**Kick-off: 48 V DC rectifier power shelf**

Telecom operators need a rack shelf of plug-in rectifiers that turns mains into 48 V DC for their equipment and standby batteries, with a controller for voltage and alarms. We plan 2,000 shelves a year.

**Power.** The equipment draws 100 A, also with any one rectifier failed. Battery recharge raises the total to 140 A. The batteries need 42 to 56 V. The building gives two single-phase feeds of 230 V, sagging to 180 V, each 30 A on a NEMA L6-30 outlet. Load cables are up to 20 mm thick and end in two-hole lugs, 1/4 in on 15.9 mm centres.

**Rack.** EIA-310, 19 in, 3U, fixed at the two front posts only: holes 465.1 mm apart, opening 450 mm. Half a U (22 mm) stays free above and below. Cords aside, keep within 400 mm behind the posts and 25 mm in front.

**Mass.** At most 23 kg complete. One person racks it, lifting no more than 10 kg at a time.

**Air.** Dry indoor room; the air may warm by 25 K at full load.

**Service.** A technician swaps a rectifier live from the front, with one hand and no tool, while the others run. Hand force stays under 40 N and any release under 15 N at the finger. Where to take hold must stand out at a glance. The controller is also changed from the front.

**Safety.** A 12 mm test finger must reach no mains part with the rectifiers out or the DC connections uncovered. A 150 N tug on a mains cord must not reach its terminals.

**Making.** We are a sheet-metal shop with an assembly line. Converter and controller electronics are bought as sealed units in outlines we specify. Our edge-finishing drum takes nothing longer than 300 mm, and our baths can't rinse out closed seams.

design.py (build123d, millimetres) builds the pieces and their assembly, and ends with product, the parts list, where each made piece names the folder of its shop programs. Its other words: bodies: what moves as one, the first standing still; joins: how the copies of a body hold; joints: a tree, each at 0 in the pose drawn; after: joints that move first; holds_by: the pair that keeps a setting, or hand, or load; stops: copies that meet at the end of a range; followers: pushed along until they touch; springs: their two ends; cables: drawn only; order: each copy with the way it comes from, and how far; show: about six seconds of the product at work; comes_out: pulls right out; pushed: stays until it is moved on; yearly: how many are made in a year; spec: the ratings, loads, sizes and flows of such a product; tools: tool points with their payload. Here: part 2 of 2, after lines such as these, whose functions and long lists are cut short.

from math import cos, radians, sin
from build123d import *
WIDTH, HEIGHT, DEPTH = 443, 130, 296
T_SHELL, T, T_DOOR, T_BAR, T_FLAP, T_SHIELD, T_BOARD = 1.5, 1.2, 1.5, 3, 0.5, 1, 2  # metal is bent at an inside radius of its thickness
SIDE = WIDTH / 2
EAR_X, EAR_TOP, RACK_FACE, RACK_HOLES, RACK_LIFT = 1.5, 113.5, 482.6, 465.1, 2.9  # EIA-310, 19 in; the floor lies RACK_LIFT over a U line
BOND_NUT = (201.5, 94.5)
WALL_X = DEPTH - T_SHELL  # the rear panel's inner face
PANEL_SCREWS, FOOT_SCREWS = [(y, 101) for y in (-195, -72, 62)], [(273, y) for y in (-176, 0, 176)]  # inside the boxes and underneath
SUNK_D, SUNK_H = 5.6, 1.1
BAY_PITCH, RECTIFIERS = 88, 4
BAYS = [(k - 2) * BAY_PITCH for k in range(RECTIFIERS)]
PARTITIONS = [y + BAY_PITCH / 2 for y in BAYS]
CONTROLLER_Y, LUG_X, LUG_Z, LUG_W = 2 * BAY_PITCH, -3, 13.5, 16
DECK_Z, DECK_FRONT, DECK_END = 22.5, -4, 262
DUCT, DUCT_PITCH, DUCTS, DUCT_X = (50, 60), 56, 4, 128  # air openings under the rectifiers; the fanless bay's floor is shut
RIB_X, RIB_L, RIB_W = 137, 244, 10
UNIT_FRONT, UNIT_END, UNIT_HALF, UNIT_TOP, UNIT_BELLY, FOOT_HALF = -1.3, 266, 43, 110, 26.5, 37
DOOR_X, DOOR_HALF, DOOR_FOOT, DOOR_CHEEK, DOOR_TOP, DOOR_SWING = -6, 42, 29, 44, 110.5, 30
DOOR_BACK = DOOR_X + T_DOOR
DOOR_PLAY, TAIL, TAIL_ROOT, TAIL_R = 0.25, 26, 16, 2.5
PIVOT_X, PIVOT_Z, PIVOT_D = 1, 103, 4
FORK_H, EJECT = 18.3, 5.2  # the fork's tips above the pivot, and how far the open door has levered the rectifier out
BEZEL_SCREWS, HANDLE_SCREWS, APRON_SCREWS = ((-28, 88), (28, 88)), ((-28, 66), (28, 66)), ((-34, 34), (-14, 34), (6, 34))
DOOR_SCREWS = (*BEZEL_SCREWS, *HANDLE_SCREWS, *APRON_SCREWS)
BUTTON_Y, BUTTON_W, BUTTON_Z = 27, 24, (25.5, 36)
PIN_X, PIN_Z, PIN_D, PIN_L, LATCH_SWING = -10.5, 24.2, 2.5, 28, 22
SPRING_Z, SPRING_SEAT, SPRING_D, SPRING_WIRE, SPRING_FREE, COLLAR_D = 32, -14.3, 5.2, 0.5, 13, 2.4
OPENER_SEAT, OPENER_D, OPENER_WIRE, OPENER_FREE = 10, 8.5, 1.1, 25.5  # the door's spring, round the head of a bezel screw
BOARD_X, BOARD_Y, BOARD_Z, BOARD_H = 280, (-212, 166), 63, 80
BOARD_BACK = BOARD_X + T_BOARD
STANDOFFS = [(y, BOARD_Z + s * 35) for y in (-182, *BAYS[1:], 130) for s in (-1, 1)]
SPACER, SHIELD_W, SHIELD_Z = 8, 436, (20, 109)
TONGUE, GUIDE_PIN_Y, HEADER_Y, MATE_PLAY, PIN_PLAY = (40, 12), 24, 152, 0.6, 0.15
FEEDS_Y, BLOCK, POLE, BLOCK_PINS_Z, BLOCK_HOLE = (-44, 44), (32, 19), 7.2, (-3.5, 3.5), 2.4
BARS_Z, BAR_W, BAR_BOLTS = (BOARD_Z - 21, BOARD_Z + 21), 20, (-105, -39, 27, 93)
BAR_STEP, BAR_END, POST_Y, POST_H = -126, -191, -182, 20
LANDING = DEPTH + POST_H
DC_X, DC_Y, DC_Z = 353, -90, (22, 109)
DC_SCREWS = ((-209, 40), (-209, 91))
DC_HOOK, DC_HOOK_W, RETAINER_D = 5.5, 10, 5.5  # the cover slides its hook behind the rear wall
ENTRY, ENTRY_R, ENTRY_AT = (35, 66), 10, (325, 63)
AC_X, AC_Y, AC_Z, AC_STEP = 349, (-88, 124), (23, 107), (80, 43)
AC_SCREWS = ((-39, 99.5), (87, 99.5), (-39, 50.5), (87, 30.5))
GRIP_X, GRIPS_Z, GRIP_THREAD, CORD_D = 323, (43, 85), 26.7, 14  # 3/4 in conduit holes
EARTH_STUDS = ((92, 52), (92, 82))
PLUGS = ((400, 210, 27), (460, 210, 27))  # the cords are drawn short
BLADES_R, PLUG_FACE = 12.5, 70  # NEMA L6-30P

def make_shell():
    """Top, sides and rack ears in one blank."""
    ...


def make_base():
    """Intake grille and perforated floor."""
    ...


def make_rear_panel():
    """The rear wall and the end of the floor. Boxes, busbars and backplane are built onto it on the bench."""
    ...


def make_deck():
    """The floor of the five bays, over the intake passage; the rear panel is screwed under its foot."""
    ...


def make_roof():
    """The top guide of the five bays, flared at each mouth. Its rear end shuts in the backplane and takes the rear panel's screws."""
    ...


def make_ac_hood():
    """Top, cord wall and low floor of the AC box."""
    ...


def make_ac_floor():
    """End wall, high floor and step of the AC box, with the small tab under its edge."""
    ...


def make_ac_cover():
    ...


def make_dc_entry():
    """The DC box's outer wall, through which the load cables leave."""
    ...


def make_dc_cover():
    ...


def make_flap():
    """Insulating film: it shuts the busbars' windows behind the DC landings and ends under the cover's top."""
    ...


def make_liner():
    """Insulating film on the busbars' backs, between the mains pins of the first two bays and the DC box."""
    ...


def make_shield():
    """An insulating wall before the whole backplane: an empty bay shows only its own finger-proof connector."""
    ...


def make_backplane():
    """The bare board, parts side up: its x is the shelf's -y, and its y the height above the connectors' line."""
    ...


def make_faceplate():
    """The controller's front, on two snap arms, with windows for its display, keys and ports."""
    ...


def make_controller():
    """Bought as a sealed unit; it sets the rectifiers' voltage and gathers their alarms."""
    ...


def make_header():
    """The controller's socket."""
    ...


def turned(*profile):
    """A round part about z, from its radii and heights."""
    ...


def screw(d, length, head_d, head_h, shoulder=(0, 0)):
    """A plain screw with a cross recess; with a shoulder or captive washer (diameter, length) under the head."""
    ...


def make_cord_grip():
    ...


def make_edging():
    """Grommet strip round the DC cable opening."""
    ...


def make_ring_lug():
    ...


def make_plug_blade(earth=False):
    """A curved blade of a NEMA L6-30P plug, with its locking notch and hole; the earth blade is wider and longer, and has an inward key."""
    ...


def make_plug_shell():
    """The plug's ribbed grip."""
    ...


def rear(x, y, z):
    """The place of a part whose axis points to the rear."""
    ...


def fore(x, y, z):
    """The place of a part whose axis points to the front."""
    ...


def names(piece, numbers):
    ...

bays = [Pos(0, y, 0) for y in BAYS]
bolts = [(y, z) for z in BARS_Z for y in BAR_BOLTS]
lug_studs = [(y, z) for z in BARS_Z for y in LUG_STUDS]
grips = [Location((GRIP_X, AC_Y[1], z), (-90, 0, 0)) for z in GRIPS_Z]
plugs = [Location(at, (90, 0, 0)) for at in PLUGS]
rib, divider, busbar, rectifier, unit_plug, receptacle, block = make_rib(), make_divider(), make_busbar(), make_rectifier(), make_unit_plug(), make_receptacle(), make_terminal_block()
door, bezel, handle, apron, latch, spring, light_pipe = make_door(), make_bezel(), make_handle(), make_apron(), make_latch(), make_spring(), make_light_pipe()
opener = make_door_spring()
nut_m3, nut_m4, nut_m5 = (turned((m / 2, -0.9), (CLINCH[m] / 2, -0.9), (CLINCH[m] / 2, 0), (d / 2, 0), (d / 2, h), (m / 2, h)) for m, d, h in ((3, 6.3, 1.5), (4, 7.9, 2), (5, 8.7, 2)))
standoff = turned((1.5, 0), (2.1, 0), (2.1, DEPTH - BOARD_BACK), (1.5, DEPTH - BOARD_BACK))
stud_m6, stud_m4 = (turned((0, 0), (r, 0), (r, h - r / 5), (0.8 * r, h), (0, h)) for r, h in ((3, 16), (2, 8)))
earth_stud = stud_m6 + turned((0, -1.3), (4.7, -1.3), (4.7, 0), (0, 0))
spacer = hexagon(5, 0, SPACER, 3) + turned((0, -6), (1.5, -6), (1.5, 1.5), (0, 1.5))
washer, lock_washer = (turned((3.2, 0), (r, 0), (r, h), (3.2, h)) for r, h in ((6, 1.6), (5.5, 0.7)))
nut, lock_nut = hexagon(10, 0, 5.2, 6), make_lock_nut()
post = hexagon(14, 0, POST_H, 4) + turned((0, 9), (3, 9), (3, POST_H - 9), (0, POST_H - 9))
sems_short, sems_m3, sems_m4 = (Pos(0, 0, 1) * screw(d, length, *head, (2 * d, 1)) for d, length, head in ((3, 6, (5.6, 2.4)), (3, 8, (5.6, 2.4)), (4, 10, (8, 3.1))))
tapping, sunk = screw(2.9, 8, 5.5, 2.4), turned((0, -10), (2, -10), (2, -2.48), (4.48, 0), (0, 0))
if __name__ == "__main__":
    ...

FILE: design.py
    flat_head = turned((0, -6), (1.5, -6), (1.5, -SUNK_H), (SUNK_D / 2 - SUNK_H, -SUNK_H), (SUNK_D / 2, 0), (0, 0))
    pivot, captive = screw(3, 7, 5.5, 1, (PIVOT_D, T_DOOR + 2 * DOOR_PLAY)), screw(3, 13, 7, 4)

    retainer = turned((1.6, -1), (RETAINER_D / 2 + 0.02, -1), (RETAINER_D / 2 + 0.02, 0), (3.6, 0), (3.6, 7), (1.6, 7))
    pin = turned((0, 0), (PIN_D / 2, 0), (PIN_D / 2, PIN_L), (0, PIN_L))
    grip, ring_lug, blade, earth_blade, plug_shell = make_cord_grip(), make_ring_lug(), make_plug_blade(), make_plug_blade(True), make_plug_shell()
    plug_core = turned((0, 0), (20, 0), (24, 4), (24, 13), (21, 13), (21, 60), (23, 60), (23, PLUG_FACE - 2), (21, PLUG_FACE), (0, PLUG_FACE))
    assembly = Compound(children=[
        Pos() * make_base(),  # Base-1
        Pos() * make_shell(),  # Shell-1
        Pos() * make_deck(),  # Deck-1
        *[Pos(RIB_X, y) * rib for y in PARTITIONS],  # Rib
        *[Pos(0, y) * divider for y in PARTITIONS],  # Divider
        Pos() * make_roof(),  # Roof-1
        Pos() * make_rear_panel(),  # Rear panel-1
        *[fore(WALL_X - T, *at) * nut_m3 for at in PANEL_SCREWS],  # Panel nut
        *[Pos(*at, T_SHELL + T) * nut_m3 for at in FOOT_SCREWS],  # Panel nut
        *[rear(DEPTH, *at) * sems_m3 for at in PANEL_SCREWS],  # Panel screw
        *[Pos(*at) * Rot(180, 0, 0) * flat_head for at in FOOT_SCREWS],  # Floor screw
        Pos() * make_ac_hood(),  # AC hood-1
        Pos() * make_ac_floor(),  # AC floor-1
        Pos() * make_ac_cover(),  # AC cover-1
        Pos() * make_dc_entry(),  # DC entry-1
        Pos() * make_dc_cover(),  # DC cover-1
        Pos() * make_flap(),  # Flap-1
        Pos() * make_liner(),  # Liner-1
        Location((ENTRY_AT[0], T / 2 - SIDE, ENTRY_AT[1]), (90, 0, 0)) * make_edging(),  # Edging-1
        *[fore(DEPTH, *at) * standoff for at in STANDOFFS],  # Standoff
        fore(WALL_X, *BOND_NUT) * nut_m5,  # Bonding nut-1
        *[fore(AC_X - T, *at) * nut_m3 for at in AC_SCREWS],  # Cover nut
        *[fore(DC_X - 2 * T, *at) * nut_m3 for at in DC_SCREWS],  # Cover nut
        *[rear(AC_X + T_SHELL, *at) * sems_short for at in AC_SCREWS],  # Cover screw
        *[rear(DC_X, *at) * retainer for at in DC_SCREWS],  # Screw retainer
        *[rear(DC_X + 7, *at) * captive for at in DC_SCREWS],  # Captive screw
        *[Pos(0, 0, z) * busbar for z in BARS_Z],  # Busbar
        *[rear(BOARD_BACK + T_BAR, *at) * nut_m4 for at in bolts],  # Bar nut
        *[fore(BOARD_X, *at) * sems_m4 for at in bolts],  # Bar screw
        *[rear(WALL_X, POST_Y, z) * stud_m4 for z in BARS_Z],  # Insulator stud
        *[rear(DEPTH, POST_Y, z) * post for z in BARS_Z],  # Insulator
        *[rear(LANDING + T_BAR, POST_Y, z) * sunk for z in BARS_Z],  # Insulator screw
        *[rear(LANDING, *at) * stud_m6 for at in lug_studs],  # Lug stud
        *[rear(WALL_X, *at) * earth_stud for at in EARTH_STUDS],  # Earth stud
        *[rear(DEPTH, *at) * ring_lug for at in EARTH_STUDS],  # Earth lug
        *[rear(LANDING + T_BAR, *at) * washer for at in lug_studs],  # Washer
        *[rear(LANDING + T_BAR + 1.6, *at) * lock_washer for at in lug_studs],  # Lock washer
        *[rear(DEPTH + 1, *at) * lock_washer for at in EARTH_STUDS],  # Lock washer
        *[rear(LANDING + T_BAR + 2.3, *at) * nut for at in lug_studs],  # Nut
        *[rear(DEPTH + 1.7, *at) * nut for at in EARTH_STUDS],  # Nut
        Plane((BOARD_BACK, 0, BOARD_Z), x_dir=(0, -1, 0), z_dir=(-1, 0, 0)).location * make_backplane(),  # Backplane-1
        *[fore(BOARD_X, *at) * spacer for at in STANDOFFS],  # Board spacer
        Pos() * make_shield(),  # Shield-1
        *[fore(BOARD_X - SPACER - T_SHIELD, *at) * sems_short for at in STANDOFFS],  # Shield screw
        *[Pos(UNIT_END + 2, y, BOARD_Z) * receptacle for y in BAYS],  # Bay connector
        Pos(UNIT_END, HEADER_Y, BOARD_Z) * make_header(),  # Controller socket-1
        *[Pos(BOARD_BACK, y, BOARD_Z) * block for y in FEEDS_Y],  # Terminal block
        *[at * grip for at in grips],  # Cord grip
        *[at * lock_nut for at in grips],  # Grip nut
        *[at * plug_core for at in plugs],  # Mains plug
        *[at * plug_shell for at in plugs],  # Plug shell
        *[at * Rot(0, 0, turn) * blade for at in plugs for turn in (120, 240)],  # Plug blade
        *[at * earth_blade for at in plugs],  # Earth blade
        Pos(0, CONTROLLER_Y) * make_controller(),  # Controller-1
        Pos(0, CONTROLLER_Y) * make_faceplate(),  # Faceplate-1
        rear(LUG_X + T, CONTROLLER_Y, LUG_Z) * nut_m3,  # Controller nut-1
        fore(DOOR_BACK, CONTROLLER_Y, LUG_Z) * screw(3, 6, 10.5, 7),  # Controller screw-1
        *[at * rectifier for at in bays],  # Rectifier
        *[Pos(UNIT_END + 2, y, BOARD_Z) * unit_plug for y in BAYS],  # Rectifier plug
        *[at * Location((PIVOT_X, s * (DOOR_HALF + DOOR_PLAY), PIVOT_Z), (-90 * s, 0, 0)) * pivot for at in bays for s in (-1, 1)],  # Pivot screw
        *[at * door for at in bays],  # Door
        *[at * bezel for at in bays],  # Bezel
        *[at * handle for at in bays],  # Handle
        *[at * apron for at in bays],  # Apron
        *[at * light_pipe for at in bays],  # Light pipe
        *[at * rear(DOOR_BACK, *place) * tapping for at in bays for place in DOOR_SCREWS],  # Door screw
        *[at * Pos(0, BUTTON_Y) * latch for at in bays],  # Latch button
        *[at * Location((PIN_X, BUTTON_Y + PIN_L / 2, PIN_Z), (90, 0, 0)) * pin for at in bays],  # Latch pin
        *[at * rear(SPRING_SEAT, BUTTON_Y, SPRING_Z) * spring for at in bays],  # Latch spring
        *[at * rear(DOOR_BACK, *BEZEL_SCREWS[0]) * opener for at in bays],  # Door spring
    ])


def made(folder, material, finish, **more):
    return {"folder": folder, "material": material, "finish": finish, **more}


def thread(d, pitch, start, end, male=False):
    return {"male": male, "d": d, "pitch": pitch, "from": start, "to": end}


def sems(d, pitch, length, washer):
    return {"bought": f"pan head screw M{d} x {length} with a captive {washer} washer", "material": "bolt steel 23MnB4", "finish": "zinc steel",
            "threads": [thread(d, pitch, [0, 0, 0], [0, 0, 1 - length], True)]}


def put(copies, way=None, travel=20, **more):
    return {"put": [copies] if isinstance(copies, str) else copies, **({"from": way, "travel": travel} if way else {}), **more}


FRONT, REAR, LEFT, RIGHT, ABOVE, BELOW = [-1, 0, 0], [1, 0, 0], [0, 1, 0], [0, -1, 0], [0, 0, 1], [0, 0, -1]
STEEL, GREY = ("steel DC01", "nickel"), "#a8a69c plastic"
RECTIFIER = "sealed rectifier 230 V to 42-56 V 40 A, 2240 W, with fuses, two fans 80 x 25 12 V 6 W 60 CFM 150 Pa and a plug of float 1.5"
PLUG = "NEMA L6-30P locking plug 250 V 30 A"
UNITS = range(1, RECTIFIERS + 1)


def door_screws_of(n):
    return names("Door screw", len(DOOR_SCREWS) * n)[-len(DOOR_SCREWS):]


def rectifier_steps(n):
    screws = door_screws_of(n)
    front = [put(f"Door-{n}"), put(f"Latch spring-{n}", FRONT), put(f"Latch button-{n}", path=[[-3.2, 0, 0], [0, 0, -2.5], [-20, 0, 0]]), put(f"Latch pin-{n}", LEFT, 35),
             put(f"Apron-{n}", FRONT), put(f"Handle-{n}", FRONT), put(f"Light pipe-{n}", FRONT), put(f"Bezel-{n}", FRONT), put(screws, REAR), put(f"Door spring-{n}", REAR)]
    unit = [put([f"Rectifier-{n}", f"Rectifier plug-{n}"]), {"group": f"front {n}", "steps": front}, put(f"@front {n}", FRONT, 30),
            put(f"Pivot screw-{2 * n - 1}", RIGHT), put(f"Pivot screw-{2 * n}", LEFT)]
    return [{"group": f"rectifier {n}", "steps": unit}, put(f"@rectifier {n}", FRONT, 300)]  # it goes in with its door open, and the latch swings under the deck's lip as the door shuts


def busbar_steps(n):
    bar = [put(f"Busbar-{n}"), put(names("Bar nut", range(4 * n - 3, 4 * n + 1)), REAR), put(names("Lug stud", (2 * n - 1, 2 * n)), FRONT)]
    return [{"group": f"bar {n}", "steps": bar}, put(f"@bar {n}", (BELOW, ABOVE)[n - 1], 30)]


def box_steps(sheet, nuts, travel):
    return [{"group": sheet, "steps": [put(f"{sheet}-1"), put(names("Cover nut", nuts), FRONT, 5)]}, put(f"@{sheet}", REAR, travel)]


PANEL_STEPS = [  # on the bench, with both sides of the panel open to ordinary drivers
    put("Rear panel-1"), put(names("Standoff", len(STANDOFFS)), REAR), put(["Bonding nut-1", *names("Earth stud", 2), *names("Insulator stud", 2)], FRONT),
    *box_steps("AC hood", (1, 2, 4), 20), *box_steps("AC floor", [3], 70), *box_steps("DC entry", (5, 6), 20),
    put("Edging-1", RIGHT), put(names("Insulator", 2), REAR),
    {"group": "bars", "steps": [put("Liner-1"), *busbar_steps(1), *busbar_steps(2)]}, put("@bars", path=[[0, 20, 0], [-80, 0, 0]]),
    put(names("Insulator screw", 2), REAR), put("Flap-1", ABOVE, 100),
    {"group": "board", "steps": [put("Backplane-1"), put([*names("Bay connector", 4), "Controller socket-1"], FRONT), put(names("Terminal block", 2), REAR)]},
    put("@board", FRONT, 60), put([*names("Board spacer", len(STANDOFFS)), *names("Bar screw", 8)], FRONT),
    put("Shield-1", FRONT), put(names("Shield screw", len(STANDOFFS)), FRONT)]

def cord(k):
    """The sheathed cord of one feed, and its line, neutral and earth cores inside the AC box."""
    z, (px, py, pz), (ey, ez) = GRIPS_Z[k], PLUGS[k], EARTH_STUDS[k]
    end = ["frame", [GRIP_X, AC_Y[1] - 14, z], RIGHT]
    way = [["frame", [GRIP_X, AC_Y[1] - 14, z], LEFT], ["frame", [GRIP_X, AC_Y[1] + 55, z], LEFT], ["frame", [(GRIP_X + px) / 2, py + (px - GRIP_X) * 0.6, (z + pz) / 2], REAR],
           ["frame", [px, py + 8, pz], RIGHT], ["frame", [px, py, pz], RIGHT]]
    cores = [("black", [BOARD_BACK + 30, FEEDS_Y[k] - POLE, BOARD_Z], FRONT), ("white", [BOARD_BACK + 30, FEEDS_Y[k] + POLE, BOARD_Z], FRONT)]
    return [{"d": CORD_D, "finish": "black rubber", "through": way},  # line and neutral end in ring terminals under the block's screws, which aren't drawn
            *[{"d": 4, "finish": f"{colour} plastic", "through": [end, *[["frame", [GRIP_X + 9 + 5 * i, y, BOARD_Z + 8 * (2 * k - 1)], RIGHT] for y in (AC_STEP[0], FEEDS_Y[k] + 25)],
                                                                  ["frame", at, heading]]} for i, (colour, at, heading) in enumerate(cores)],
            {"d": 4, "finish": "green plastic", "through": [end, ["frame", [DEPTH + 14, ey - 26, ez], RIGHT], ["frame", [DEPTH + 2.5, ey - 17, ez], LEFT]]}]


product = {
    "name": "48 V DC rectifier shelf",
    "yearly": 2000,
    "pieces": {
        "Shell": made("shell", *STEEL), "Base": made("base", *STEEL), "Deck": made("deck", *STEEL), "Rib": made("rib", *STEEL),
        "Divider": made("divider", *STEEL), "Roof": made("roof", *STEEL), "Rear panel": made("rear_panel", *STEEL),
        "AC hood": made("ac_hood", *STEEL), "AC floor": made("ac_floor", *STEEL), "AC cover": made("ac_cover", *STEEL),
        "DC entry": made("dc_entry", *STEEL), "DC cover": made("dc_cover", *STEEL), "Door": made("door", *STEEL),
        "Flap": made("flap", "PC V0", "#e9e0c6 plastic", flexible=True),
        "Liner": made("liner", "PC V0", "#e9e0c6 plastic"), "Shield": made("shield", "PC V0", "#e9e0c6 plastic"),
        "Busbar": made("busbar", "copper", "tin"),
        "Backplane": made("backplane", "FR4", "green"),
        "Bezel": made("bezel", "PC-ABS V0", GREY), "Apron": made("apron", "PC-ABS V0", GREY), "Faceplate": made("faceplate", "PC-ABS V0", GREY),
        "Handle": made("handle", "zinc", "chrome"),
        "Latch button": made("latch", "PA6-GF30 V0", GREY),
        "Latch spring": made("spring", "stainless steel 304", "stainless steel"), "Door spring": made("door_spring", "stainless steel 304", "stainless steel"),
        "Light pipe": made("light_pipe", "PC V0", "clear"),
        "Rectifier": {"bought": RECTIFIER, "material": "aluminium 5052-H32", "finish": "nickel", "grams": 2500,
                      "threads": [thread(3, 0.5, [PIVOT_X, s * (DOOR_HALF - T_DOOR - DOOR_PLAY), PIVOT_Z], [PIVOT_X, s * 32, PIVOT_Z]) for s in (-1, 1)]},
        "Rectifier plug": {"bought": RECTIFIER, "material": "PBT-GF30 V0", "finish": "black plastic", "grams": 25},
        "Controller": {"bought": "sealed system controller 48 V 5 W, with its own 1 A fuse, display, keys, LAN port and alarm terminals",
                       "material": "aluminium 5052-H32", "finish": "nickel", "grams": 700},
        "Controller screw": {"bought": "sprung captive thumb screw M3 x 6 with a knurled knob 10.5 x 7", "material": "stainless steel 304", "finish": "stainless steel",
                             "threads": [thread(3, 0.5, [0, 0, 0], [0, 0, -6], True)]},  # undone, the knob springs out and is the controller's pull; its ferrule isn't drawn
        "Bay connector": {"bought": "finger-proof blind-mate power and signal receptacle 250 V 30 A, 60 V 50 A, mates at 60 N", "material": "PBT-GF30 V0", "finish": "black plastic", "grams": 25},
        "Controller socket": {"bought": "signal socket 6 way 60 V 5 A", "material": "PBT-GF30 V0", "finish": "black plastic", "grams": 4},
        "Terminal block": {"bought": "barrier terminal block 2 way 300 V 40 A", "material": "PBT-GF30 V0", "finish": "black plastic", "grams": 30},
        "Cord grip": {"bought": "cable gland 3/4 NPT for cords of 13 to 18", "material": "PA6 V0", "finish": "black plastic", "threads": [thread(GRIP_THREAD, 1.8, [0, 0, 0], [0, 0, -12], True)]},
        "Grip nut": {"bought": "notched conduit lock nut 3/4 in", "material": "mild steel S235", "finish": "zinc steel", "threads": [thread(GRIP_THREAD, 1.8, [0, 0, -T], [0, 0, -4 - T])]},
        "Mains plug": {"bought": PLUG, "material": "PA6 V0", "finish": "#eeeadb plastic", "grams": 90},
        "Plug shell": {"bought": PLUG, "material": "PA6 V0", "finish": "black plastic"},
        **dict.fromkeys(("Plug blade", "Earth blade"), {"bought": PLUG, "material": "brass C260", "finish": "brass"}),
        "Edging": {"bought": "flexible grommet edging for 1.2 sheet", "material": "TPE", "finish": "#e4e4e0 plastic"},
        "Insulator": {"bought": "standoff insulator M4 with brass inserts, 14 x 20", "material": "bakelite", "finish": "#a8281e plastic",
                      "threads": [thread(4, 0.7, [0, 0, 0], [0, 0, 8.5]), thread(4, 0.7, [0, 0, POST_H], [0, 0, POST_H - 8.5])]},
        "Earth lug": {"bought": "crimp ring terminal M6, 6 mm2", "material": "copper", "finish": "tin"},
        "Lock washer": {"bought": "toothed lock washer DIN 6798 A, M6", "material": "spring steel", "finish": "zinc steel"},
        "Latch pin": {"bought": "knurled pin 2.5 x 28, straight knurl of 2.65 in its middle third", "material": "stainless steel 303", "finish": "stainless steel"},
        "Captive screw": {"bought": "captive panel screw M3", "material": "stainless steel 304", "finish": "stainless steel", "threads": [thread(3, 0.5, [0, 0, -7], [0, 0, -13], True)]},
        "Screw retainer": {"bought": "self-clinching retainer with a knurled shank, for a captive M3 screw", "material": "stainless steel 304", "finish": "stainless steel"},
        "Pivot screw": {"bought": "low-head shoulder screw M3, shoulder 4 x 2, with a locking patch", "material": "stainless steel 304", "finish": "stainless steel", "threads": [thread(3, 0.5, [0, 0, -2], [0, 0, -7], True)]},
        "Earth stud": {"bought": "heavy-duty self-clinching stud M6 x 16 with a head of 9.4, for sheet from 1.5", "material": "bolt steel 23MnB4", "finish": "nickel",
                       "threads": [thread(6, 1, [0, 0, 2], [0, 0, 16], True)]},
        "Board spacer": {"bought": "male-female hexagon spacer M3 x 8", "material": "brass C360", "finish": "nickel",
                         "threads": [thread(3, 0.5, [0, 0, 0], [0, 0, -6], True), thread(3, 0.5, [0, 0, SPACER], [0, 0, 2])]},
        "Floor screw": {"bought": "undercut countersunk screw M3 x 6, cross recess", "material": "bolt steel 23MnB4", "finish": "zinc steel", "threads": [thread(3, 0.5, [0, 0, -SUNK_H], [0, 0, -6], True)]},
        "Cover screw": sems(3, 0.5, 6, "toothed"), "Panel screw": sems(3, 0.5, 8, "toothed"), "Shield screw": sems(3, 0.5, 6, "flat"), "Bar screw": sems(4, 0.7, 10, "conical"),
        **{name: {"bought": size, "finish": "nickel"} for name, size in {  # pressed into the plated sheets before welding
            "Standoff": "STANDOFF M3x14", "Bonding nut": "CLINCH M5", "Insulator stud": "STUD M4x8",
            **dict.fromkeys(("Cover nut", "Panel nut", "Controller nut"), "CLINCH M3")}.items()},
        **{name: {"bought": size} for name, size in {
            "Bar nut": "CLINCH M4", "Lug stud": "STUD M6x16", "Washer": "ISO7089 M6", "Nut": "ISO4032 M6",
            "Insulator screw": "ISO10642 M4x10", "Door screw": "TAPPING 2.9x8"}.items()}},
    "bodies": {
        "frame": ["Base-1"],
        **{f"rectifier {n}": [f"Rectifier-{n}", f"Rectifier plug-{n}", *names("Pivot screw", (2 * n - 1, 2 * n))] for n in UNITS},
        **{f"door {n}": [*(f"{piece}-{n}" for piece in ("Door", "Bezel", "Handle", "Apron", "Light pipe", "Latch spring", "Door spring")), *door_screws_of(n)] for n in UNITS},
        **{f"latch {n}": [f"Latch button-{n}", f"Latch pin-{n}"] for n in UNITS}},
    "joins": [
        # laser stitch welds in sheets that are plated already, made from one side in a jig; the dividers' tenons are welded flush from outside the bays
        *[[copy, "Base-1", "weld"] for copy in ("Shell-1", "Deck-1", *names("Rib", 4))],
        *[[copy, "Deck-1", "weld"] for copy in ("Shell-1", *names("Rib", 4), *names("Divider", 4))],
        *[[copy, "Roof-1", "weld"] for copy in ("Shell-1", *names("Divider", 4))],
        *[[copy, "Rear panel-1", "weld"] for copy in ("AC hood-1", "AC floor-1", "DC entry-1")],
        # standoffs, nuts, studs and retainers are self-clinching: the sheet flows into an undercut and teeth that aren't drawn
        *[[copy, "Rear panel-1", "press"] for copy in (*names("Standoff", len(STANDOFFS)), "Bonding nut-1", *names("Earth stud", 2), *names("Insulator stud", 2))],
        *[[copy, "Roof-1", "press"] for copy in names("Panel nut", 3)],
        *[[copy, "Deck-1", "press"] for copy in (*names("Panel nut", (4, 5, 6)), "Controller nut-1")],
        *[[copy, sheet, "press"] for copy, sheet in zip(names("Cover nut", 6), ("AC hood-1", "AC hood-1", "AC floor-1", "AC hood-1", "DC entry-1", "DC entry-1"))],
        *[[copy, f"Busbar-{k // 4 + 1}", "press"] for k, copy in enumerate(names("Bar nut", 8))],
        *[[copy, f"Busbar-{k // 2 + 1}", "press"] for k, copy in enumerate(names("Lug stud", 4))],
        *[[copy, "Backplane-1", "solder"] for copy in (*names("Bay connector", 4), "Controller socket-1", *names("Terminal block", 2))],
        *[[copy, "DC cover-1", "press"] for copy in names("Screw retainer", 2)],
        *[[f"Latch pin-{n}", f"Latch button-{n}", "press"] for n in UNITS],  # the knurl, 0.2 over the hole, isn't drawn
        ["Flap-1", "Rear panel-1", "glue"], *[["Liner-1", copy, "glue"] for copy in names("Busbar", 2)], ["Faceplate-1", "Controller-1", "snap"]],
    "joints": [joint for n, y in zip(UNITS, BAYS) for joint in (
        {"name": f"bay {n}", "type": "slide", "on": "frame", "moves": f"rectifier {n}", "at": [DUCT_X, y, DECK_Z], "axis": FRONT, "range": [0, 285], "comes_out": True,
         "after": {f"button {n}": LATCH_SWING, f"handle {n}": DOOR_SWING}, "holds_by": [f"Latch button-{n}", "Deck-1"]},
        {"name": f"handle {n}", "type": "hinge", "on": f"rectifier {n}", "moves": f"door {n}", "at": [PIVOT_X, y, PIVOT_Z], "axis": LEFT, "range": [0, DOOR_SWING],
         "after": {f"button {n}": LATCH_SWING}, "holds_by": [f"Latch button-{n}", "Deck-1"]},
        {"name": f"button {n}", "type": "hinge", "on": f"door {n}", "moves": f"latch {n}", "at": [PIN_X, y + BUTTON_Y, PIN_Z], "axis": LEFT, "range": [0, LATCH_SWING]})],
    "stops": [stop for n in UNITS for stop in (
        {"joint": f"bay {n}", "at": 0, "between": [f"Rectifier-{n}", "Deck-1"]},
        *[{"joint": f"handle {n}", "at": at, "between": [f"Door-{n}", f"Rectifier-{n}"]} for at in (0, DOOR_SWING)],
        *[{"joint": f"button {n}", "at": at, "between": [f"Latch button-{n}", f"Door-{n}"]} for at in (0, LATCH_SWING)])],
    "followers": [{"joint": f"bay {n}", "between": [f"Door-{n}", "Roof-1"], "pushed": True} for n in UNITS],
    "springs": [spring for n, y in zip(UNITS, BAYS) for spring in (
        {"copy": f"Latch spring-{n}", "from": [f"latch {n}", [SPRING_SEAT, y + BUTTON_Y, SPRING_Z]], "to": [f"door {n}", [DOOR_X, y + BUTTON_Y, SPRING_Z]]},
        {"copy": f"Door spring-{n}", "from": [f"door {n}", [DOOR_BACK, y + BEZEL_SCREWS[0][0], BEZEL_SCREWS[0][1]]],
         "to": [f"rectifier {n}", [OPENER_SEAT, y + BEZEL_SCREWS[0][0], BEZEL_SCREWS[0][1]]]})],
    "cables": [*cord(0), *cord(1)],
    "order": [
        put("Base-1"), put(names("Rib", 4), ABOVE),
        {"group": "deck", "steps": [put("Deck-1"), put(names("Panel nut", (4, 5, 6)), ABOVE, 5), put("Controller nut-1", REAR, 5), put(names("Divider", 4), ABOVE)]},
        put("@deck", ABOVE, 40),
        {"group": "roof", "steps": [put("Roof-1"), put(names("Panel nut", 3), FRONT, 5)]}, put("@roof", ABOVE), put("Shell-1", ABOVE, 140),
        {"group": "panel", "steps": PANEL_STEPS}, put("@panel", path=[[0, 0, -14.5], [60, 0, 0]]),
        put(names("Floor screw", 3), BELOW), put(names("Panel screw", 3), REAR),
        put(names("Earth lug", 2), REAR), put(names("Washer", 4), REAR), put(names("Lock washer", 6), REAR), put(names("Nut", 6), REAR),
        put(names("Cord grip", 2), LEFT), put(names("Grip nut", 2), path=[[0, -12, 0], [60, 0, 0]]),
        *[put([f"Mains plug-{n}", f"Plug shell-{n}", f"Earth blade-{n}", *names("Plug blade", (2 * n - 1, 2 * n))], ABOVE) for n in (1, 2)],
        put("AC cover-1", REAR), put(names("Cover screw", 4), REAR),
        {"group": "cover", "steps": [put("DC cover-1"), put(names("Screw retainer", 2), REAR)]}, put("@cover", path=[[0, 0.2 - DC_HOOK, 0], [70, 0, 0]]), put(names("Captive screw", 2), REAR),
        put("Controller-1", FRONT, 300), put("Controller screw-1", FRONT), put("Faceplate-1", FRONT),
        *[step for n in UNITS for step in rectifier_steps(n)]],
    "show": [{"move": {"button 1": LATCH_SWING}, "seconds": 0.5}, {"move": {"handle 1": DOOR_SWING}, "seconds": 0.8}, {"move": {"bay 1": 200}, "seconds": 1.7},
             {"move": {"bay 1": EJECT}, "seconds": 1.7}, {"move": {"handle 1": 0}, "seconds": 0.8}, {"move": {"bay 1": 0, "button 1": 0}, "seconds": 0.5}, {"light": True, "seconds": 1}],
    # it breathes through floor and top, and needs 22 free above and below; watts: 4 x (56 V x 40 A + 322 W of loss)
    "spec": {"size": [None, RACK_FACE, None], "grams": 20000, "volts": 230, "watts": 10250, "mates": [["Shell-1", "rack 19 3U"]],
             "swap": {"pull": FRONT, "grip": "Apron-1", "release": "button 1", "tools": False},
             "air": {"in": FRONT, "watts": 1288, "rise": 20}, "amps": dict.fromkeys(names("Busbar", 2), 160),
             "live": {**dict.fromkeys(["Backplane-1", *names("Terminal block", 2)], 230), **dict.fromkeys(names("Busbar", 2), 56)}}}
